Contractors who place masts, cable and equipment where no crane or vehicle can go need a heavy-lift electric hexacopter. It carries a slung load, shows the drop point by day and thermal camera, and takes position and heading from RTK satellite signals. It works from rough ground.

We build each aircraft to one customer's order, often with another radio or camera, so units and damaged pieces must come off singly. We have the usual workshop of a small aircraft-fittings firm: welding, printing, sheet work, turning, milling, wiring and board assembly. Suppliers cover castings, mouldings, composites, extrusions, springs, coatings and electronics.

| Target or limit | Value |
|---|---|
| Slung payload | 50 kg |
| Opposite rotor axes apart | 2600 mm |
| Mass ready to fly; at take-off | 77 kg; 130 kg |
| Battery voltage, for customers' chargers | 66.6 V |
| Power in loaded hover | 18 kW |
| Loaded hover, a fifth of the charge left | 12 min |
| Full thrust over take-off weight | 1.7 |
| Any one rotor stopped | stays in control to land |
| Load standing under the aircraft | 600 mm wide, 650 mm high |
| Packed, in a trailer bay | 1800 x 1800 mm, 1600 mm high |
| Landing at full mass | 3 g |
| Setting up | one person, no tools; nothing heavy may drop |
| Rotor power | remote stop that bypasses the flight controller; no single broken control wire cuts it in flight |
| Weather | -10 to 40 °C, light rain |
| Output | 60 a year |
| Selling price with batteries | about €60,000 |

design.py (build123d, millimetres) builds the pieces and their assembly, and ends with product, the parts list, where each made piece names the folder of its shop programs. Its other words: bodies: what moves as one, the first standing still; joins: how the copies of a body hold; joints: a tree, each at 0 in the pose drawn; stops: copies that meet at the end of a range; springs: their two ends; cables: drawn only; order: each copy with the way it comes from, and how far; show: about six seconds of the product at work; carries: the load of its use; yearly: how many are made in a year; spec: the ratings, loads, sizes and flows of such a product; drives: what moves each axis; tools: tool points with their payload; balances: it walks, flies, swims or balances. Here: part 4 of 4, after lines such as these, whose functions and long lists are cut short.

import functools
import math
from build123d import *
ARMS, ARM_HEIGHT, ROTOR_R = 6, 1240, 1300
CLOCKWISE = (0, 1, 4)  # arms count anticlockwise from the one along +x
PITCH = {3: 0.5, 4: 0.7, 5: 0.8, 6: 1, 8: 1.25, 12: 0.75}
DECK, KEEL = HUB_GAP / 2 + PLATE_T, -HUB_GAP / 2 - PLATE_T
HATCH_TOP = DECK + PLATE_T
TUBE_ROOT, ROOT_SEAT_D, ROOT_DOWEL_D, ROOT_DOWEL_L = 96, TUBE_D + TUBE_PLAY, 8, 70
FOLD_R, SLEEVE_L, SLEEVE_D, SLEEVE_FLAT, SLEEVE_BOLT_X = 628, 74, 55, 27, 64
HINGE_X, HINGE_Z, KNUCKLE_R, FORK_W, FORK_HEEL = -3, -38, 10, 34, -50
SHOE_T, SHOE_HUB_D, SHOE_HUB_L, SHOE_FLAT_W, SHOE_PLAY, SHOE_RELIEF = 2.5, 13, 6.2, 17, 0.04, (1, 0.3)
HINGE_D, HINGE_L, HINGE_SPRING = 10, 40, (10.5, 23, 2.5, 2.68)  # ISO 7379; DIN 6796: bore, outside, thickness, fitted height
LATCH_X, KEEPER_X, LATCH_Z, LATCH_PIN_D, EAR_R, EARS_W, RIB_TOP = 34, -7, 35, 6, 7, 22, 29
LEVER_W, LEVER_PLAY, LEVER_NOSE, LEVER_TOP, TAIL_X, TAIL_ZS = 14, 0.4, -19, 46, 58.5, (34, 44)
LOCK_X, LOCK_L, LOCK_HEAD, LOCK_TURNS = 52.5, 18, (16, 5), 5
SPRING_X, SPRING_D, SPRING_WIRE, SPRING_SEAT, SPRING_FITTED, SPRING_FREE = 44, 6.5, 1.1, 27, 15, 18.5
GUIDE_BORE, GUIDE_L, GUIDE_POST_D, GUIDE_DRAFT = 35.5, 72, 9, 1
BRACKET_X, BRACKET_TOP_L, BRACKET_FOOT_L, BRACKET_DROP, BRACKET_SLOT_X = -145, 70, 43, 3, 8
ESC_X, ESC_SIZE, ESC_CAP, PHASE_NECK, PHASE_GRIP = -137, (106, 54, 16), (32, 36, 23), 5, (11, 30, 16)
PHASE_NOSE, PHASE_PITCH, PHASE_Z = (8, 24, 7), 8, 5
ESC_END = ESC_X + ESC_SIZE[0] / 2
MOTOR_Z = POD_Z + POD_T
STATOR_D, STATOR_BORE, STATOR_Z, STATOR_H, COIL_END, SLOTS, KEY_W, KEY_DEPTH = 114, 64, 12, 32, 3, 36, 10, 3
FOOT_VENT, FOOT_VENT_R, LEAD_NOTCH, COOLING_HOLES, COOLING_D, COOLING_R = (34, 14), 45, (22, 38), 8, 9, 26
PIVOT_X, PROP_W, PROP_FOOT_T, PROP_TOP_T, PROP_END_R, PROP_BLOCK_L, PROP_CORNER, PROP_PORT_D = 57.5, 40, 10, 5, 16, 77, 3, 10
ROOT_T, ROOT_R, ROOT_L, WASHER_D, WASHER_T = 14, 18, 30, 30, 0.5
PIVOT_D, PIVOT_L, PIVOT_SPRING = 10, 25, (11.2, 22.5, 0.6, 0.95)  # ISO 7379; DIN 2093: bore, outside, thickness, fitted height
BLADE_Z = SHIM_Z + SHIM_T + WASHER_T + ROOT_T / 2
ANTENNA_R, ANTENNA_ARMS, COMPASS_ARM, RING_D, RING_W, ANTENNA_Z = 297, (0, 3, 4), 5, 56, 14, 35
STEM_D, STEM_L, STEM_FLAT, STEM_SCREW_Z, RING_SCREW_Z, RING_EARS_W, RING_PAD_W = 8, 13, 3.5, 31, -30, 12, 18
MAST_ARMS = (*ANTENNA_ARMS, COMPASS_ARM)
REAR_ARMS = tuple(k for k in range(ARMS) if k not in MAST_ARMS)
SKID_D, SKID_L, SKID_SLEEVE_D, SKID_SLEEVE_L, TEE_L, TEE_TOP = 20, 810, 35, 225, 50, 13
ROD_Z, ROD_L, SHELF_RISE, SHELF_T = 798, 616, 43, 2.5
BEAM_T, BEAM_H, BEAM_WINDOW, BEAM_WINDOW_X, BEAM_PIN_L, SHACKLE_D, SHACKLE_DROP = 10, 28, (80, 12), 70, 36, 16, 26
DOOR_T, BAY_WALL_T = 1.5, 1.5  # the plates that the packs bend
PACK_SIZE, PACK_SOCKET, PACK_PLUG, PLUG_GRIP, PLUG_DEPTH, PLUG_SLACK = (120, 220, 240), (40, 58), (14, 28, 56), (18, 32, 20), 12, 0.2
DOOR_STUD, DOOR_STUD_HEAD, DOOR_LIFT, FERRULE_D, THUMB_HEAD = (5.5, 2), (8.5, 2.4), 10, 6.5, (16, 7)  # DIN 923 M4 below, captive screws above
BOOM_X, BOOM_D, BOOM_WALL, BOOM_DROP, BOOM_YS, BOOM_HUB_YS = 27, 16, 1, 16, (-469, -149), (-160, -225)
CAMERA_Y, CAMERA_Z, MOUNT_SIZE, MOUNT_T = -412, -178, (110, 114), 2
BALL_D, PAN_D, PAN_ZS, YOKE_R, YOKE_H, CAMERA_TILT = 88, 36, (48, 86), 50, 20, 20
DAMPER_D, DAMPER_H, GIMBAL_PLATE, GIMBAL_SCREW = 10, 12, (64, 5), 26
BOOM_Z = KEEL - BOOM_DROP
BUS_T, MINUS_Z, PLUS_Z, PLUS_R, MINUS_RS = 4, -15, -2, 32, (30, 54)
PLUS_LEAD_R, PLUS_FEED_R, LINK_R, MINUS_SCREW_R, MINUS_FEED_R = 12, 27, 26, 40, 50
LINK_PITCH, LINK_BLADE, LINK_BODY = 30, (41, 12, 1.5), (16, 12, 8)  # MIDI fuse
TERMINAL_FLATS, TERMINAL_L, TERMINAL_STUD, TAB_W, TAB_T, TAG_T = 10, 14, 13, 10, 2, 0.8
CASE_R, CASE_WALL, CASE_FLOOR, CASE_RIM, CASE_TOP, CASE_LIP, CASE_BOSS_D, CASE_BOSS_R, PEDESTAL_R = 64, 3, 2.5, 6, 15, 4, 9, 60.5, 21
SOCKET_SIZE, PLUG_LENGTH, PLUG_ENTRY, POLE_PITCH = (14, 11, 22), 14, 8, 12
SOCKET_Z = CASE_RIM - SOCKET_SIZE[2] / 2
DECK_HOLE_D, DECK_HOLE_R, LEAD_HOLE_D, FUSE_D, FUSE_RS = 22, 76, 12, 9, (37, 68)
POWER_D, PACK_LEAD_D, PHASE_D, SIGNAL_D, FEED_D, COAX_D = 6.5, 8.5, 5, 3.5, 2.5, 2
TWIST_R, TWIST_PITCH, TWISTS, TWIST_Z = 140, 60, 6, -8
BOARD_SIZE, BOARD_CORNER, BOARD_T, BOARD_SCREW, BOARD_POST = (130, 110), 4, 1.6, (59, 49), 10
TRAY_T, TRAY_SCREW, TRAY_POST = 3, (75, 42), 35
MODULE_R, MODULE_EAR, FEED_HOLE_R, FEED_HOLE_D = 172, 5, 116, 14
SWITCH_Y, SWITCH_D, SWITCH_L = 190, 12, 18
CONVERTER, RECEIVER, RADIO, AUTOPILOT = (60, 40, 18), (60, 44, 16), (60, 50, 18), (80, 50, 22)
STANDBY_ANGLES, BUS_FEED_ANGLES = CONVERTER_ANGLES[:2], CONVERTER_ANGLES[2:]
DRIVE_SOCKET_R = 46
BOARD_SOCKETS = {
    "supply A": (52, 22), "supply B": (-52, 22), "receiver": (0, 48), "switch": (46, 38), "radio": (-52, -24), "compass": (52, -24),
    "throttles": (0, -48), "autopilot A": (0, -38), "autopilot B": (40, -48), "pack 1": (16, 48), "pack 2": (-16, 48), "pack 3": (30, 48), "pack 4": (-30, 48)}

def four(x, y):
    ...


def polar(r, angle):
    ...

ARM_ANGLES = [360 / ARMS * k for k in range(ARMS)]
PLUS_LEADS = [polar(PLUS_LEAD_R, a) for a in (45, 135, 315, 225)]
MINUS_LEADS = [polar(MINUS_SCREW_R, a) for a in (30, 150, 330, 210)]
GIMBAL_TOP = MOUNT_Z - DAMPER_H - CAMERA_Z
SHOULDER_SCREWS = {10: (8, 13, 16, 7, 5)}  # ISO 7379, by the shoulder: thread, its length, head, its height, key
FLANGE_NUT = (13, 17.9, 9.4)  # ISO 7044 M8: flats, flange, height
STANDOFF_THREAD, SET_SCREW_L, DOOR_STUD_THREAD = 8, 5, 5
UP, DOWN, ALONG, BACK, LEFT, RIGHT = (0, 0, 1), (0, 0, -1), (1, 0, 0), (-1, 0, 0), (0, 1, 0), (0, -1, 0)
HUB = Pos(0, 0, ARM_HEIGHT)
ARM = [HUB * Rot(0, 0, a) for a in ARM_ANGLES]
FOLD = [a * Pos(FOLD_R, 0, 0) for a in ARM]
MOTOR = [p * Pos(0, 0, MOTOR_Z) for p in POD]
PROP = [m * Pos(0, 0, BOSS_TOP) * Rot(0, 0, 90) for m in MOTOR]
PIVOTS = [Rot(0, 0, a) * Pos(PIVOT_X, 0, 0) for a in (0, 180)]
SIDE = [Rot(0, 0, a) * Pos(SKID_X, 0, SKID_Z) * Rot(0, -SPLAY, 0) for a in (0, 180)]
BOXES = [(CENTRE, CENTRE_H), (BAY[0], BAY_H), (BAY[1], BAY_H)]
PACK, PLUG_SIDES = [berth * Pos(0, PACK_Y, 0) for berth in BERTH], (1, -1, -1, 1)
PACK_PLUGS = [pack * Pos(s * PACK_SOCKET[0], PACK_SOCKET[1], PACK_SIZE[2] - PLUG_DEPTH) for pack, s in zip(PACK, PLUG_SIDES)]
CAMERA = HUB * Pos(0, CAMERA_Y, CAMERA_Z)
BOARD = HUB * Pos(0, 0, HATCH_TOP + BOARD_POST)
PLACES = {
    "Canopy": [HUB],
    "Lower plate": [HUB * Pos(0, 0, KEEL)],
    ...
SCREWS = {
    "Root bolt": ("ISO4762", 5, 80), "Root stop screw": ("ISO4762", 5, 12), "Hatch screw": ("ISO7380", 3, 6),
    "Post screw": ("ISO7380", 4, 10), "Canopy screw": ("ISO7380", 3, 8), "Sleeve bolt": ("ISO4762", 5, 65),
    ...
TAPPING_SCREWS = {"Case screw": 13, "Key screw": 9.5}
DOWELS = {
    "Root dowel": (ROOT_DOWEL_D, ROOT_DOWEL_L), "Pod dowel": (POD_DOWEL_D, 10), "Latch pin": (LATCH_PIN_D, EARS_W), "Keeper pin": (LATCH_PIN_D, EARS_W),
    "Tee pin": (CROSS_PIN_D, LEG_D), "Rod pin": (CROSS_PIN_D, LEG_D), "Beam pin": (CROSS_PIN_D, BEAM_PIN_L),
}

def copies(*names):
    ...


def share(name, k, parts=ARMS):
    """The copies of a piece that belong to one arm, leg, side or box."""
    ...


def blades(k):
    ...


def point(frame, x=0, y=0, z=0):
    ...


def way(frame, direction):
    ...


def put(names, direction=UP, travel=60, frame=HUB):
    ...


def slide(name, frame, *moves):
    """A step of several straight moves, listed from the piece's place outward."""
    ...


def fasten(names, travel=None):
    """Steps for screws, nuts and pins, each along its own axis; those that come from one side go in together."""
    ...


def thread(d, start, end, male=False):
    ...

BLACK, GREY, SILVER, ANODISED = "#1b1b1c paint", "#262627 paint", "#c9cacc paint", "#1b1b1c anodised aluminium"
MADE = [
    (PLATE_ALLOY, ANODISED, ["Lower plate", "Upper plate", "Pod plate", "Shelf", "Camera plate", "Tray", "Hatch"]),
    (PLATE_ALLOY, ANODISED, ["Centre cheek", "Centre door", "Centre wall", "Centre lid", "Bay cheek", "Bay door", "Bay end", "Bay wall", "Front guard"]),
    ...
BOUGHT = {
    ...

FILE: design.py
    **{f"{name} grommet": (f"rubber grommet for a {d} mm hole", "rubber EPDM", "black rubber", d / 20) for name, d in (("Deck", DECK_HOLE_D), ("Feed", FEED_HOLE_D))},
    "Lead grommet": ("strain-relief grommet for a 12 mm hole, gripping an 8.5 mm lead", "rubber EPDM", "black rubber", 0.6),
    "Pod bush": ("rubber cable bush 23 x 25 x 10", "rubber EPDM", "black rubber", 1.1), "Fuse": ("in-line fuse holder with a 3 A 125 V DC fuse", "PA6", "black plastic", 4),
    **{f"{name} plug": (f"rubber end plug for {d} mm tube", "rubber EPDM", "black rubber", 1.5) for name, d in (("Skid", SKID_D), ("Boom", BOOM_D))},
    "Gasket": ("self-adhesive EPDM sponge strip 3.5 x 3", "foam", "black foam", 4),
    "Arming switch": ("latching push-button switch M12, 24 V 1 A, IP67", "stainless steel", "#c0281e paint", 9), "Switch nut": ("panel nut M12x0.75", "brass", "nickel", 1),
    "Flight controller": ("flight controller 5 V 3 W with two power inputs, two CAN buses, three inertial sensors and barometer", "aluminium", "#8a8c90 paint", 110),
    "Converter": ("isolated DC-DC converter 80 V to 12 V 5 A, fused", "aluminium", "#8a8c90 paint", 80),
    "RTK receiver": ("two-antenna RTK receiver 5 V 2 W", "aluminium", BLACK, 50), "Radio": ("control and video radio 12 V 8 W, with a 5 V stop output", "aluminium", BLACK, 90),
}
# Screws in tapped holes take medium threadlocker, and dowels but those of the root clamps retaining compound. Screws that cross or squeeze a tube get 2 N m (M3: 1, root bolts: 4).
STANDARD = {
    **{name: f"{standard} M{d}x{length}" for name, (standard, d, length) in SCREWS.items()},
    **{name: f"ISO2338 {d}x{length}" for name, (d, length) in DOWELS.items()},
    **{name: "ISO7040 M5" for name in ("Root nut", "Leg nut", "Sleeve nut")}, "Terminal nut": "ISO7040 M6", "Pivot nut": "ISO4035 M8",
    **{name: f"TAPPING 2.9x{length}" for name, length in TAPPING_SCREWS.items()},
    "Mast screw": f"ISO4026 M3x{SET_SCREW_L}", "Bearing outer ring": "BEARING 6002", "Bearing inner ring": "BEARING 6002",
}
THREADS = {
    **{name: [thread(SHOULDER_SCREWS[d][0], -length, -length - SHOULDER_SCREWS[d][1], True)] for name, d, length in (("Hinge pin", HINGE_D, HINGE_L), ("Pivot screw", PIVOT_D, PIVOT_L))},
    "Hinge nut": [thread(8, 0, FLANGE_NUT[2])], "Lock screw": [thread(6, 0, -LOCK_L, True)], "Thumb screw": [thread(4, -DOOR_T, -8, True)], "Door stud": [thread(4, 0, -DOOR_STUD_THREAD, True)],
    "Lead terminal": [thread(6, 0, TERMINAL_STUD, True)], "Arm socket": [{**thread(5, 0, 0), "from": [LINK_R + LINK_PITCH, 0, PLUS_Z + BUS_T], "to": [LINK_R + LINK_PITCH, 0, PLUS_Z]}],
    "Arming switch": [thread(SWITCH_D, 0, -12, True)], "Switch nut": [thread(SWITCH_D, 0, 2.5)],
    "Damper": [thread(3, 0, -5, True), thread(3, DAMPER_H, DAMPER_H - 6)],
    **{name: [thread(3, 0, -5, True), thread(3, h, h - STANDOFF_THREAD)] for name, h in (("Board post", BOARD_POST), ("Tray post", TRAY_POST))},
    "Gimbal base": [{**thread(3, 0, 0), "from": [x, y, GIMBAL_TOP], "to": [x, y, GIMBAL_TOP - GIMBAL_PLATE[1]]} for x, y in four(GIMBAL_SCREW, GIMBAL_SCREW)],
}
PIECES = {name: {"folder": name.lower().replace(" ", "_"), "material": material, "finish": finish} for material, finish, names in MADE for name in names}
PIECES |= {name: {"bought": unit, "material": material, "finish": finish, "grams": grams} for name, (unit, material, finish, grams) in BOUGHT.items()}
PIECES |= {name: {"bought": unit, **({"finish": "blackened steel"} if unit.startswith("ISO") else {})} for name, unit in STANDARD.items()}
for name, threads in THREADS.items():
    PIECES[name]["threads"] = threads

FOLD_STOP, LOCK_OPEN, LOCK_OUT = 90, 360 * LOCK_TURNS, 360 * (TAIL_ZS[1] - RIB_TOP + 1) / PITCH[6]
TAIL = math.hypot(TAIL_X - LATCH_X, LATCH_Z - TAIL_ZS[0])
LATCH_STOP = math.degrees(math.asin((LATCH_Z - RIB_TOP) / TAIL) - math.asin((LATCH_Z - TAIL_ZS[0]) / TAIL))
BLOCK_CORNER = complex(PIVOT_X - PROP_BLOCK_L / 2 + PROP_CORNER, PROP_W / 2 - PROP_CORNER)
BLADE_STOP = 180 - math.degrees(math.atan2(BLOCK_CORNER.imag, BLOCK_CORNER.real) + math.asin((ROOT_R + PROP_CORNER) / abs(BLOCK_CORNER)))
OUTER_ARM = [
    "Outer tube", "Outer sleeve", "Latch pin", "Latch spring", "Brake shoe", "Hinge pin", "Hinge washer", "Hinge nut", "Pod plate", "Motor saddle", "Motor cap", "Pod dowel", "Motor screw",
    "ESC bracket", "Pod bush", "ESC", "Phase plug", "ESC screw", "Tube plug", "Motor base", "Stator", "Bearing outer ring", "Bearing spring"]
ROTOR = ["Bell", "Magnet ring", "Motor shaft", "Bearing inner ring", "Bearing spacer", "Shaft retainer", "Retainer screw", "Propeller hub", "Propeller top", "Propeller screw", "Pivot screw", "Pivot nut", "Pivot spring", "Blade shim", "Blade washer"]

bodies, joints, joins, stops, springs, drives, arm_steps, prop_steps = {"frame": ["Lower plate-1"]}, [], [], [], [], [], [], []
clamp_steps = {DOWN: [], UP: []}
for k in range(ARMS):
    n, fold, of = k + 1, FOLD[k], functools.partial(share, k=k)
    one = lambda name: f"{name}-{n}"
    inner_tube = copies("Inner tube", "Rear tube")[(*MAST_ARMS, *REAR_ARMS).index(k)]
    lower, upper = ([outer, inner] for outer, inner in zip(of("Bearing outer ring"), of("Bearing inner ring")))
    bodies[f"arm {n}"] = [copy for name in OUTER_ARM for copy in of(name)] + [of(name)[1] for name in ("Sleeve bolt", "Sleeve nut", "Cable guide")]
    bodies[f"lever {n}"] = of("Latch lever")
    bodies[f"lock screw {n}"] = of("Lock screw")
    bodies[f"propeller {n}"] = [copy for name in ROTOR for copy in of(name)]
    # Thrust holds a fold shut on its joint face. The hook carries the arm's weight, 360 N or 2.8 kN with a hand on the pod, and its draw keeps the faces together.
    joints += [
        {"name": f"lock {n}", "type": "screw", "on": f"lever {n}", "moves": f"lock screw {n}", "at": point(fold, LOCK_X, 0, TAIL_ZS[1]), "axis": UP, "pitch": PITCH[6], "range": [0, LOCK_OUT], "comes_out": True},
        {"name": f"latch {n}", "type": "hinge", "on": f"arm {n}", "moves": f"lever {n}", "at": point(fold, LATCH_X, 0, LATCH_Z), "axis": way(fold, LEFT), "range": [0, LATCH_STOP],  # from -2.5 while the arm hangs
         "after": {f"lock {n}": LOCK_OPEN}},
        {"name": f"fold {n}", "type": "hinge", "on": "frame", "moves": f"arm {n}", "at": point(fold, HINGE_X, 0, HINGE_Z), "axis": way(fold, LEFT), "range": [0, FOLD_STOP],
         "after": {f"lock {n}": LOCK_OPEN, f"latch {n}": LATCH_STOP}, "holds_by": [one("Latch lever"), one("Keeper pin")]},
        {"name": f"rotor {n}", "type": "hinge", "on": f"arm {n}", "moves": f"propeller {n}", "at": point(MOTOR[k], z=STATOR_Z), "axis": DOWN if k in CLOCKWISE else UP},
    ]
    for side, blade, pivot, washer in zip("ab", blades(k), PIVOTS, of("Blade washer")[::2]):
        bodies[f"blade {n}{side}"] = [blade]
        joints.append({"name": f"pivot {n}{side}", "type": "hinge", "on": f"propeller {n}", "moves": f"blade {n}{side}", "at": point(PROP[k] * pivot, z=BLADE_Z), "axis": UP, "range": [-BLADE_STOP, BLADE_STOP], "holds_by": [washer, blade]})
        stops += [{"joint": f"pivot {n}{side}", "at": s * BLADE_STOP, "between": [blade, one("Propeller hub")]} for s in (-1, 1)]
    stops += [{"joint": f"fold {n}", "at": at, "between": [one("Outer sleeve"), one("Inner sleeve")]} for at in (0, FOLD_STOP)]
    stops += [{"joint": f"latch {n}", "at": at, "between": [one("Latch lever"), one(other)]} for at, other in ((0, "Keeper pin"), (LATCH_STOP, "Outer sleeve"))]
    stops.append({"joint": f"lock {n}", "at": 0, "between": [one("Lock screw"), one("Outer sleeve")]})
    springs.append({"copy": one("Latch spring"), "from": [f"arm {n}", point(fold, SPRING_X, 0, SPRING_SEAT)], "to": [f"lever {n}", point(fold, SPRING_X, 0, SPRING_SEAT + SPRING_FITTED)]})
    # 0.17 N m an ampere: 13 N m and 216 N of thrust at 2040 rpm, which hovers 132 kg; 238 N at the rated torque; 25 N m and 422 N at 2850 rpm.
    drives.append({"joint": f"rotor {n}", "by": [one("Stator"), one("Magnet ring")], "rated": 14.3, "peak": 25, "speed": 2850 * 6, "brake": False})
    joins += [[inner_tube, one("Inner sleeve"), "glue"]] + [[one(a), one(b), "glue"] for a, b in (("Outer tube", "Outer sleeve"), ("Tube plug", "Outer tube"), ("Stator", "Motor base"), ("Magnet ring", "Bell"))]
    joins += [[one(a), one(b), "press"] for a, b in (("Latch pin", "Outer sleeve"), ("Keeper pin", "Inner sleeve"), ("Pod dowel", "Motor cap"), ("Motor shaft", "Bell"), ("Pod bush", "ESC bracket"))]
    joins += [[one("Arm plug"), one("Arm socket"), "press"], [one("Phase plug"), one("ESC"), "press"]]  # plugs hold by their sprung contacts and pull out by hand
    joins += [[bush, one("Inner sleeve"), "press"] for bush in of("Hinge bush")] + [[lower[0], one("Motor base"), "press"], [upper[1], one("Motor shaft"), "press"]]
    for dowel, half, side in zip(of("Root dowel"), copies("Root clamp")[k::ARMS], (DOWN, UP)):
        joins.append([dowel, half, "press"])
        clamp_steps[side] += [{"group": f"pinned {half}", "steps": [{"put": [half]}, put(dowel, side, ROOT_DOWEL_L)]}, put(f"@pinned {half}", UP, ROOT_DOWEL_L)]
    mast_steps = []
    if k in MAST_ARMS:
        m = MAST_ARMS.index(k)
        joins.append([copies("Antenna clamp")[m], inner_tube, "clamp"])
        mast_steps = [put(copies("Antenna clamp")[m], BACK, 220, fold), put(copies("Antenna", "Compass")[m], UP, 15), *fasten([copies("Antenna screw")[m], copies("Mast screw")[m]])]
    # The controller comes with its leads and the arm's plug on them; they are drawn through the arm, and the plug goes into the hub ahead of it.
    # The motor, with its plug on its leads, is set down 10 outboard of its place. Both slide in together, the plug held by its grip; then the motor's screws go in.
    arm_steps += [
        {"group": f"bell {n}", "steps": [{"put": of("Bell")}, put(of("Magnet ring"), DOWN, 10), put(of("Motor shaft"), UP, 65), put(upper, DOWN, 50)]},
        {"group": f"motor {n}", "steps": [
            {"put": of("Motor base")}, put(lower, DOWN, 20), put(of("Bearing spacer"), UP, 40), put(of("Bearing spring"), UP, 15),
            put(of("Stator"), UP, 50), put(f"@bell {n}", UP, 50), put(of("Shaft retainer"), DOWN, 10), *fasten(of("Retainer screw"))]},
        {"group": f"outer arm {n}", "steps": [
            {"put": of("Outer tube")}, put(of("Outer sleeve"), BACK, 65, fold), put(of("Cable guide")[1], BACK, 90, fold), *fasten(of("Sleeve bolt")[1:] + of("Sleeve nut")[1:]),
            *[slide(shoe, fold, (0, -s * (SHOE_HUB_L + 1), 0), (-30, 0, 0)) for shoe, s in zip(of("Brake shoe"), (-1, 1))],
            put(of("ESC bracket"), ALONG, 250, fold), put(of("Tube plug"), ALONG, 15, fold), put(of("Motor saddle")), put(of("Pod plate")), put(of("Pod bush"), UP, 15), put(of("ESC")), *fasten(of("ESC screw")),
            *[slide(name, fold, (PHASE_NOSE[0] + 2, 0, 0), (0, 0, 60)) for name in (one("Phase plug"), f"@motor {n}")],
            put(of("Motor cap"), DOWN), put(of("Pod dowel"), DOWN, 12), *fasten(of("Motor screw"))]},
        {"group": f"whole arm {n}", "steps": [
            {"put": [inner_tube]}, *mast_steps, put(of("Inner sleeve"), ALONG, 60, fold), put(of("Cable guide")[0], ALONG, 80, fold),
            *fasten(of("Sleeve bolt")[:1] + of("Sleeve nut")[:1] + of("Hinge bush") + of("Keeper pin")),
            put(f"@outer arm {n}", ALONG, 35, fold),
            {"group": f"sprung pin {n}", "steps": [{"put": of("Hinge pin")}, *[put(washer, RIGHT, 55, fold) for washer in of("Hinge washer")[::-1]]]},
            put(f"@sprung pin {n}", LEFT, 55, fold), *fasten(of("Hinge nut"), 13),
            put(of("Latch spring"), UP, 15), put(of("Latch lever"), UP, 15), *fasten(of("Latch pin")), put(of("Lock screw"), UP, 20)]},
        put(of("Arm plug"), ALONG, 190, fold), put(f"@whole arm {n}", ALONG, 170, fold), *fasten(of("Root stop screw"), 14),
    ]
    prop_steps += [
        {"group": f"whole propeller {n}", "steps": [
            {"put": of("Propeller hub")}, put(of("Pivot spring"), UP, 20), put(of("Blade shim"), UP, 20), put(of("Blade washer")[::2], UP, 20), put(blades(k), UP, 30), put(of("Blade washer")[1::2], UP, 10),
            put(of("Propeller top"), UP, 10), *fasten(of("Pivot screw"), 40), *fasten(of("Pivot nut"))]},
        put(f"@whole propeller {n}", UP, 15), *fasten(of("Propeller screw")),
    ]

for name, body, on, parts, axis, limits, torque in (
    ("pan", "pan arm", "frame", ["Gimbal base-1", "Pan arm-1"], UP, [-150, 150], 0.1),
    ("roll", "roll yoke", "pan arm", ["Pan arm-1", "Roll yoke-1"], LEFT, [-40, 40], 0.08),
    ("tilt", "camera", "roll yoke", ["Roll yoke-1", "Camera head-1"], BACK, [-90 - CAMERA_TILT, 25 - CAMERA_TILT], 0.08),
):
    bodies[body] = parts[1:]  # stator and rotor of each gimbal motor lie inside these two pieces
    joints.append({"name": name, "type": "hinge", "on": on, "moves": body, "at": point(CAMERA), "axis": axis, "range": limits})
    drives.append({"joint": name, "by": parts, "rated": torque, "peak": 2 * torque, "speed": 60, "brake": False})
bodies["camera"] += copies("Camera lens", "Thermal window")

gear_steps = [
    {"put": ["Payload beam-1"]}, put(copies("Cross rod"), ALONG, 320), *fasten(copies("Beam pin")),
    *[put(share("Front hanger", s, 2) + share("Rear hanger", s, 2), side, 280) for s, side in enumerate((BACK, ALONG))], put("Shelf-1", UP, 100), *fasten(copies("Hanger screw")),
    *[put(share("Rack node", s, 2), side, 60) for s, side in enumerate((ALONG, BACK))], *fasten(copies("Rod pin", "Shelf screw")),
]
for s, side in enumerate(SIDE):
    of = functools.partial(share, k=s, parts=2)
    gear_steps += [
        put(of("Leg"), DOWN, 480, side), *fasten(of("Node screw")), *[put(rail, UP, 320, side) for rail in of("Bay rail")], *fasten(of("Rail pinch screw")),
        put(of("Leg socket"), UP, 50, side), *fasten(of("Leg bolt") + of("Leg nut")), put(of("Skid tee"), DOWN, 40, side), put(of("Skid"), LEFT, 600), *fasten(of("Tee pin")),
        *[put(sleeve, end, SKID_SLEEVE_L + 5) for sleeve, end in zip(of("Skid sleeve"), (RIGHT, LEFT))],
    ]
    joins += [[sleeve, of("Skid")[0], "glue"] for sleeve in of("Skid sleeve")] + [[rail, leg, "clamp"] for rail in of("Bay rail") for leg in of("Leg")]
for g, leg in enumerate(copies("Leg")):
    of = functools.partial(share, k=g, parts=4)
    (tee,), (node,), rod = of("Skid tee"), of("Rack node"), f"Cross rod-{(1, 2, 2, 1)[g]}"
    joins += [[tee, leg, "glue"], [tee, f"Skid-{g // 2 + 1}", "glue"], [node, leg, "clamp"], [node, rod, "glue"], [of("Rod pin")[0], node, "press"]]
    joins += [[pin, tee, "press"] for pin in of("Tee pin")]
joins += [[pin, "Payload beam-1", "press"] for pin in copies("Beam pin")]
joins += [[plug, pack, "press"] for plug, pack in zip(copies("Battery plug"), copies("Battery"))]  # by their seals and sprung contacts
joins += [[cap, pack, "press"] for cap, pack in zip(copies("Socket cap"), copies("Battery"))]

box_steps, pack_steps = [], []
CHEEKS, DOORS, KEYS = copies("Centre cheek", "Bay cheek"), copies("Centre door", "Bay door"), copies("Centre key", "Bay key")
for b, (box, _) in enumerate(BOXES):
    of = functools.partial(share, k=b, parts=len(BOXES))
    packs = [0, 1] if b == 0 else [b + 1]
    floor, lid = ([], "Centre lid-1") if b == 0 else (share("Bay wall", b - 1, 2)[:1], share("Bay wall", b - 1, 2)[1])
    ends = copies("Centre wall") if b == 0 else share("Bay end", b - 1, 2)
    sills = [put(of("Corner bar")[:2], UP, 15, box), *fasten(of("Floor screw"))]
    # A pack slides in on the corner bars under its key, up to the rails on the front cheek; the pads in the door's rails hold it there.
    front_rails, door_rails = (share("Stop rail", n, 2 * len(BOXES)) for n in (b, b + len(BOXES)))
    joins += [[rail, CHEEKS[b], "glue"] for rail in front_rails] + [[rail, other, "glue"] for rail, pad in zip(door_rails, of("Foam pad")) for other in (DOORS[b], pad)]
    box_steps += [{"group": f"floor {b}", "steps": [{"put": floor}, *sills]}, put(f"@floor {b}", UP, 20, box), *fasten(share("Rail screw", b - 1, 2))] if floor else sills
    box_steps += [put(end, side, 15, box) for end, side in zip(ends, (BACK, ALONG))] + [put(of("Corner bar")[2:], UP, 15, box), *fasten(of("Wall screw"))]
    box_steps += [{"group": f"cheek {b + 1}", "steps": [{"put": [CHEEKS[b]]}, put(front_rails, LEFT, 15)]}, put(f"@cheek {b + 1}", UP, 300, box), *fasten(of("Cheek screw") + of("Door stud"))]
    box_steps += [put(lid, UP, 15, box), *fasten(of("Lid screw")), put([KEYS[p] for p in packs], LEFT, 210), *fasten([screw for p in packs for screw in share("Key screw", p, len(PACK))])]
    for p in packs:
        pack_steps += [
            {"group": f"pack {p + 1}", "steps": [{"put": [f"Battery-{p + 1}"]}, put(f"Socket cap-{p + 1}", UP, 10, PACK[p])]},
            put(f"@pack {p + 1}", LEFT, 260), put(f"Battery plug-{p + 1}", UP, 36, PACK[p])]
    pack_steps += [
        {"group": f"door {b + 1}", "steps": [{"put": [DOORS[b]]}, put(door_rails, RIGHT, 15), put(of("Foam pad"), RIGHT, 15)]},
        slide(f"@door {b + 1}", box, (0, 0, DOOR_LIFT), (0, 30, 0)), *fasten(of("Thumb screw"))]

joins += [[boom, clamp, "clamp"] for boom in copies("Boom") for clamp in copies("Boom clamp")]
joins += [[plug, f"{name}-{n // 2 + 1}", "press"] for name in ("Skid", "Boom") for n, plug in enumerate(copies(f"{name} plug"))]
GROMMETS = {"Lower plate-1": copies("Lead grommet") + share("Feed grommet", 0, 2), "Upper plate-1": share("Feed grommet", 1, 2), "Hatch-1": copies("Deck grommet")}
joins += [[grommet, plate, "snap"] for plate, grommets in GROMMETS.items() for grommet in grommets]
joins += [["Gasket-1", "Upper plate-1", "glue"]]
CASE = copies("Case screw")

hub_steps = [
    *[{"group": f"boom {b + 1}", "steps": [{"put": share("Boom", b, 2)}, *fasten(share("Boom plug", b, 2))]} for b in range(2)],
    {"group": "busbars", "steps": [
        {"put": ["Bus case-1"]}, put("Return bar-1", UP, 25), put(copies("Arm socket"), UP, 25), *fasten(copies("Tab screw") + share("Feed screw", 0, 2)), put("Busbar-1", UP, 10), *fasten(CASE[3:6], 15),
        put(copies("Arm fuse"), UP, 10), *fasten(copies("Fuse screw"))]},
    {"group": "keel", "steps": [
        {"put": ["Lower plate-1"]}, put("Arming switch-1", DOWN, 20), put("Switch nut-1", UP, 20), put(copies("Hub post"), UP, 10), *fasten(share("Post screw", 0, 2)),
        put("@busbars", UP, 10), *fasten(CASE[:3], 15), put(copies("Lead terminal"), DOWN, 50), *fasten(copies("Terminal nut")), put(GROMMETS["Lower plate-1"], DOWN, 10),
        put(copies("Fuse"), UP, 10), *fasten(share("Feed screw", 1, 2)), put("Bus lid-1", UP, 10), *fasten(CASE[6:], 20),
        put(share("Boom clamp", 0, 2), DOWN, 10), put("@boom 1", RIGHT, 130), put("@boom 2", RIGHT, 130), *fasten(share("Boom screw", 0, 2))]},
    put("@keel"), *fasten(copies("Socket screw")), *clamp_steps[DOWN], *clamp_steps[UP], put("Upper plate-1", UP, 20), put([*GROMMETS["Upper plate-1"], "Gasket-1"], UP, 10),
    *fasten(copies("Root bolt", "Root nut")),  # they stay slack, and the upper plate free to lift, until the arms are in
]
deck_steps = [
    *fasten(share("Post screw", 1, 2)),
    {"group": "hatch", "steps": [{"put": ["Hatch-1"]}, put(GROMMETS["Hatch-1"], UP, 10)]}, put("@hatch", UP, 10), *fasten(copies("Hatch screw")),
    put(copies("Board post", "Tray post", "Converter", "RTK receiver", "Radio"), UP, 20), put("Hub board-1", UP, 60), *fasten(copies("Board screw")),
    put(share("Damper", 0, 2), UP, 10), put("Tray-1", UP, 10), put("Flight controller-1", UP, 10), *fasten(share("Damper screw", 0, 2) + copies("Module screw")),
    {"group": "camera mount", "steps": [
        {"put": copies("Gimbal base", "Pan arm", "Roll yoke", "Camera head", "Camera lens", "Thermal window")}, put(share("Damper", 1, 2), UP, 10), put("Camera plate-1", UP, 10),
        *fasten(share("Damper screw", 1, 2)), put(share("Boom clamp", 1, 2), UP, 10), *fasten(share("Boom screw", 1, 2))]},
    put("@camera mount", RIGHT, 130), *fasten(copies("Skid plug")), put("Canopy-1", UP, 160), *fasten(copies("Canopy screw")),
]


# ---------------------------------------------------------------- wiring


def cable(d, finish, *corners, body=lambda place: "frame"):
    """A cable along straights between corners, bent to four diameters or as widely as they allow."""
    corners = [Vector(c) for c in corners]
    ways = [(b - a).normalized() for a, b in zip(corners, corners[1:])]
    wanted = [0, *(4 * d * math.tan(math.radians(u.get_angle(v)) / 2) for u, v in zip(ways, ways[1:])), 0]
    room = [(b - a).length / max(s + t, 0.01) for a, b, s, t in zip(corners, corners[1:], wanted, wanted[1:])]
    stations = [(corners[0], ways[0])]
    for k in range(1, len(corners) - 1):
        reach = wanted[k] * min(1, room[k - 1], room[k])
        stations += [(corners[k] - ways[k - 1] * reach, ways[k - 1]), (corners[k] + ways[k] * reach, ways[k])]
    stations.append((corners[-1], ways[-1]))
    kept = [s for s, before in zip(stations, [None, *stations]) if not before or (s[0] - before[0]).length > 0.5]
    return {"d": d, "finish": finish, "through": [[body(place), [round(v, 2) for v in place], [round(v, 4) for v in heading]] for place, heading in kept]}


def on(frame, *places):
    return [point(frame, *place) for place in places]


def module_lead(module, socket, reach=14, size=CONVERTER):
    """From one of a module's four sockets, straight out."""
    return on(module, *[(size[0] / 4 * (socket - 1.5), -size[1] / 2 - 3 - out, size[2] / 2) for out in (0, reach)])


def board_lead(x, y):
    """Straight down into a socket of the board."""
    return on(BOARD, (x, y, LOOP_RISE), (x, y, BOARD_T))


def round_deck(*angles, r=124, z=DECK + 26):
    return on(HUB, *[(*polar(r, angle), z) for angle in angles])


RED_WIRE, BLACK_WIRE, LOOP_RISE, SLACK = "#b3201b rubber", "black rubber", 30, 22
LOOP_Z = HATCH_TOP + BOARD_POST + LOOP_RISE
CONVERTERS, (RTK,), (LINK,), (PILOT,) = (PLACES[name] for name in ("Converter", "RTK receiver", "Radio", "Flight controller"))
ESC_R = ROTOR_R + BRACKET_X

# Rails
#   66.6 V  four packs in parallel, each 160 A and 325 A for 10 s, by 6 AWG leads to the busbars: 270 A in hover, 780 A for seconds, which three packs bear.
#           Each pack has its own fuse, solid-state switch, thermistor and current sensor. In flight it only warns, short of a short circuit.
#           The leads are crimped, bolted to the bars inside their case and gripped by the grommets under it.
#           Each arm has a 150 A fuse at the plus bar. Both poles are insulated from the frame; there is no mains, and no earth.
#   66.6 V  standby, twice: from each centre pack, ahead of its switch and behind a 3 A fuse of its own, by a two-core lead to one converter: 0.3 A.
#           The pack's button turns it on and off; nothing else does, so the avionics live while the busbars are dead.
#   12 V A  the first converter, 5 A, through a 2 A fuse on the hub board to the first regulator: 0.6 A.
#   12 V B  the second, likewise to the second regulator, and through a 1.1 A resettable fuse to the radio: 1 A. A and B share only their ground.
#   12 V    a third converter of 5 A, on the busbars behind a 3 A fuse, for the gimbal: 1 A.
#   5 V A   1.1 A: the flight controller's first input; the RTK receiver and the compass, each through a resettable fuse; the enable line.
#   5 V B   0.6 A: the flight controller's second input. Without A the pilot flies home by radio, and without B the aircraft does by its fix.
# Drives and sensors
#   Rotors 1 to 6   a 150 A controller on each pod; 130 A peak by a pair of 8 AWG wires from the arm's plug, and 150 A peak by three phase leads.
#                   They have no brake or encoder. A five-wire lead from the hub board brings the throttle twice, as pulses and on the drives' CAN bus.
#                   The pair is twisted under the masts, so that the compass doesn't feel it, tied to the inner guide's post, and braided through the fold.
#   Gimbal          its three motors, encoders and drivers are inside it; one lead from the third converter, one to the radio.
#   Flight controller, with inertial sensors and barometer: one lead for 5 V A, the sensors' CAN bus and the radio's serial line,
#                   one for 5 V B and the drives' CAN bus, one for the six pulses and the enable line. The rotors run on without any one of them.
#   Packs           a five-wire lead from each plug to the board: the sensors' CAN bus for current, voltage and temperature, ground, enable and stop.
#                   Only the last two work a pack's switch; a pack that is plugged in, or hears nothing, stays open.
#   RTK receiver    5 V and CAN from the board; a coaxial lead to the antenna on each side arm.
#   Radio           12 V, serial and the stop line from the board; a coaxial lead to the front left antenna.
#   Compass         5 V and CAN from the board, through the front right arm.
#   Arming switch   the main switch: two wires that put 5 V on the enable line, on which the packs close their switches through a soft start.
#                   Without it they open once their current has stayed under 2 A for 5 s, so a broken wire or a dead rail cuts nothing in flight.
#                   The flight controller reads the line as a permit; the pilot starts the rotors by radio, from outside their circle.
#   Stop button     on the pilot's transmitter, under a cover that has to be lifted first. The radio raises the stop line, past the flight controller, and all four packs open at once,
#                   which takes the 66.6 V off the drives. They stay open until the arming switch has been turned off and on again.
# The small leads end in ring tags at the bars, in MMCX plugs on the antennas, and on the board in latching plugs (Micro-Fit, JST GH, CLIK-Mate)
# of a kind or pin count of its own for each pin-out; all are left undrawn
cables = []
for k, arm in enumerate(ARM):
    carrier = lambda place: f"arm {k + 1}" if math.hypot(place.X, place.Y) > FOLD_R else "frame"
    # In the outer tube the leads lie in waves: the slack that the fold takes up.
    run = lambda y, z, lane, wave: [
        (FOLD_R - GUIDE_L - 15, y, z), (FOLD_R + GUIDE_L + 20, y, z), *[(FOLD_R + 135 + 46 * w, lane, wave * (-1) ** w) for w in range(7)], (ESC_R - 70, lane, z)]
    for side, colour, y, z, lane in ((1, RED_WIRE, 13, -5.5, 7.5), (-1, BLACK_WIRE, 8, -11.5, 0)):
        start = (CASE_R + SOCKET_SIZE[0] + PLUG_LENGTH, 0, SOCKET_Z + side * POLE_PITCH / 2)
        turns = [polar(side * 0.75 * POWER_D, 90 * q + 90) for q in range(4 * TWISTS + 1)]
        twist = [(TWIST_R + q * TWIST_PITCH / 4, across, TWIST_Z + rise) for q, (across, rise) in enumerate(turns)]
        cables.append(cable(POWER_D, colour, *on(arm, start, (TUBE_ROOT + 15, *start[1:]), *twist, *run(y, z, lane, SLACK), (ESC_R + 3, side * 5, -12), (ESC_R + 3, side * 5, MOTOR_Z)), body=carrier))
    cables.append(cable(SIGNAL_D, BLACK_WIRE, *board_lead(*polar(DRIVE_SOCKET_R, ARM_ANGLES[k]))[::-1], *on(
        arm, (DECK_HOLE_R + 3, -5, LOOP_Z), (DECK_HOLE_R + 3, -5, 14), (TWIST_R, -13, 6), (FOLD_R - 140, -13, 6), *run(-10, -10, -11, SLACK - 4), (ESC_R - 6, 0, 2), (ESC_R - 6, 0, MOTOR_Z)), body=carrier))
    plug_x, block_x = ESC_END + PHASE_NECK + PHASE_GRIP[0], -FOOT_VENT_R - 7
    for wide, narrow in ((s * PHASE_PITCH, s * (PHASE_D + 1)) for s in (-1, 0, 1)):
        cables.append(cable(PHASE_D, BLACK_WIRE, *on(MOTOR[k], (plug_x, wide, PHASE_Z), (plug_x + 3, wide, PHASE_Z), (block_x - 3, narrow, PHASE_Z), (block_x, narrow, PHASE_Z)), body=carrier))

for p, plug in enumerate(PACK_PLUGS):
    rise, outward = PACK_PLUG[2] + (24 if p < 2 else 18), (1, -1)[p % 2]
    for (x, y), z, across, colour in ((PLUS_LEADS[p], PLUS_Z, 7, RED_WIRE), (MINUS_LEADS[p], MINUS_Z, -7, BLACK_WIRE)):
        ends = on(plug, (0, across, PACK_PLUG[2]), (0, across, rise))
        cables.append(cable(PACK_LEAD_D, colour, *ends, *on(HUB, (x, y, KEEL - 32), (x, y, z - TERMINAL_L))))
    x, y = outward * 2.2, FEED_HOLE_R + (-2.2, 2.2)[p // 2]
    ends = on(plug, (-6 * outward, 0, PACK_PLUG[2]), (-6 * outward, 0, PACK_PLUG[2] + 10))
    cables.append(cable(SIGNAL_D, BLACK_WIRE, *ends, *on(HUB, (x, y, KEEL - 25), (x, y, LOOP_Z)), *board_lead(*BOARD_SOCKETS[f"pack {p + 1}"])))

# A standby lead rises from its plug in a bow, the slack for pulling the plug, and goes straight through both plates.
for converter, angle, plug, outward in zip(CONVERTERS, STANDBY_ANGLES, PACK_PLUGS, PLUG_SIDES):
    bow = on(plug, *[(outward * x, 0, PACK_PLUG[2] + z) for x, z in ((6, 0), (6, 12), (30, 38))])
    rise = on(HUB * Rot(0, 0, angle), (FEED_HOLE_R, 0, KEEL - 14), (FEED_HOLE_R, 0, DECK + CONVERTER[2] / 2))
    cables.append(cable(SIGNAL_D, BLACK_WIRE, *bow, *rise, *module_lead(converter, 1 if outward > 0 else 2)[::-1]))

for converter, angle in zip(CONVERTERS[len(STANDBY_ANGLES):], BUS_FEED_ANGLES):
    for side, colour in ((0, RED_WIRE), (1, BLACK_WIRE)):
        r, y, z = ((FUSE_RS[1], 1.3, CASE_RIM), (MINUS_FEED_R + 2, -1.3, MINUS_Z + BUS_T + FEED_D / 2))[side]
        cables.append(cable(FEED_D, colour, *on(HUB * Rot(0, 0, angle), (r, 0, z), (CASE_R + 20, 0, z), (FEED_HOLE_R, y, z), (FEED_HOLE_R, y, DECK + CONVERTER[2] / 2)), *module_lead(converter, 1 + side)[::-1]))

GIMBAL_WAY = lambda x: on(
    HUB, (x, 2 - FEED_HOLE_R, DECK + CONVERTER[2] / 2), (x, 2 - FEED_HOLE_R, BOOM_Z - 5), (x, BOOM_HUB_YS[1] - 30, BOOM_Z - 5),
    (x, CAMERA_Y + 100, BOOM_Z + 4), (x, CAMERA_Y, BOOM_Z + 4), (x, CAMERA_Y, CAMERA_Z + GIMBAL_TOP + 4))
MAST_WAY = lambda k, top: on(ARM[k], (ANTENNA_R, 0, ANTENNA_Z - STEM_L), (ANTENNA_R, 0, 13), (TWIST_R, 5, 15), (DECK_HOLE_R + 3, 5, 15), (DECK_HOLE_R + 3, 5, top))
cables += [
    cable(SIGNAL_D, BLACK_WIRE, *module_lead(CONVERTERS[0], 3), *round_deck(14, r=90, z=LOOP_Z), *board_lead(*BOARD_SOCKETS["supply A"])),
    cable(SIGNAL_D, BLACK_WIRE, *module_lead(CONVERTERS[1], 0), *round_deck(166, r=90, z=LOOP_Z), *board_lead(*BOARD_SOCKETS["supply B"])),
    cable(SIGNAL_D, BLACK_WIRE, *module_lead(RTK, 1, size=RECEIVER), *round_deck(92, r=90, z=LOOP_Z), *board_lead(*BOARD_SOCKETS["receiver"])),
    cable(SIGNAL_D, BLACK_WIRE, *module_lead(LINK, 3, size=RADIO), *round_deck(196, r=90, z=LOOP_Z), *board_lead(*BOARD_SOCKETS["radio"])),
    cable(SIGNAL_D, BLACK_WIRE, *module_lead(PILOT, 1, 32, AUTOPILOT), *on(BOARD, (-10, -60, 34), (*BOARD_SOCKETS["throttles"], 16), (*BOARD_SOCKETS["throttles"], BOARD_T))),
    cable(SIGNAL_D, BLACK_WIRE, *module_lead(PILOT, 2, 16, AUTOPILOT), *on(BOARD, (10, -44, 34), (*BOARD_SOCKETS["autopilot A"], 16), (*BOARD_SOCKETS["autopilot A"], BOARD_T))),
    cable(SIGNAL_D, BLACK_WIRE, *module_lead(PILOT, 3, 20, AUTOPILOT), *on(BOARD, (30, -48, 34), (*BOARD_SOCKETS["autopilot B"], 16), (*BOARD_SOCKETS["autopilot B"], BOARD_T))),
    cable(FEED_D, BLACK_WIRE, *on(HUB, (0, SWITCH_Y, KEEL + SWITCH_L), (0, SWITCH_Y, 10), (0, FEED_HOLE_R, 10), (0, FEED_HOLE_R, LOOP_Z)), *board_lead(*BOARD_SOCKETS["switch"])),
    cable(FEED_D, BLACK_WIRE, *MAST_WAY(COMPASS_ARM, LOOP_Z), *board_lead(*BOARD_SOCKETS["compass"])),
    cable(COAX_D, BLACK_WIRE, *MAST_WAY(ANTENNA_ARMS[0], DECK + 26), *round_deck(15, 45, 68), *module_lead(RTK, 3, size=RECEIVER)[::-1]),
    cable(COAX_D, BLACK_WIRE, *MAST_WAY(ANTENNA_ARMS[1], DECK + 26), *round_deck(165, 135, 112), *module_lead(RTK, 0, size=RECEIVER)[::-1]),
    cable(COAX_D, BLACK_WIRE, *MAST_WAY(ANTENNA_ARMS[2], DECK + 26), *module_lead(LINK, 1, 24, RADIO)[::-1]),
    cable(FEED_D, BLACK_WIRE, *module_lead(CONVERTERS[2], 0), *GIMBAL_WAY(2)),
    cable(FEED_D, BLACK_WIRE, *module_lead(LINK, 0, size=RADIO), *GIMBAL_WAY(-2)),
]

ARM_NUMBERS = range(1, ARMS + 1)
product = {
    "name": "Heavy-lift hexacopter, 2600 mm",
    "yearly": 60,
    "pieces": PIECES,
    "bodies": bodies,
    "joins": joins,
    "joints": joints,
    "stops": stops,
    "springs": springs,
    "drives": drives,
    "cables": cables,
    "tools": [{"on": "Payload beam-1", "at": [0, 0, ROD_Z - SHACKLE_DROP - SHACKLE_D / 2], "payload_kg": 50}],
    "carries": [{"on": ["Payload beam-1"], "newtons": 490}],
    "balances": True,  # it flies
    "order": gear_steps + box_steps + [put("Front guard-1", RIGHT, 10), *fasten(copies("Guard screw"))] + hub_steps + arm_steps + deck_steps + prop_steps + pack_steps,
    "show": [
        {"move": {**{f"rotor {n}": 720 for n in ARM_NUMBERS}, "pan": 70, "tilt": -70, "roll": 15}, "seconds": 1.5, "steady": True},
        {"move": {**{f"rotor {n}": 1800 for n in ARM_NUMBERS}, "pan": -90, "tilt": -40, "roll": -25}, "seconds": 2, "steady": True},
        {"move": {**{f"pivot {n}{side}": angle for n in ARM_NUMBERS for side, angle in (("a", 90), ("b", -90))}, **{f"lock {n}": LOCK_OPEN for n in ARM_NUMBERS}, "pan": 0, "tilt": 0, "roll": 0}, "seconds": 1},
        {"move": {f"latch {n}": LATCH_STOP for n in ARM_NUMBERS}, "seconds": 0.3},
        {"move": {f"fold {n}": FOLD_STOP for n in ARM_NUMBERS}, "seconds": 1.7},
    ],
    "spec": {"grams": 77000, "volts": 66.6, "watts": 18000, "size": [None, None, 1372]},
}
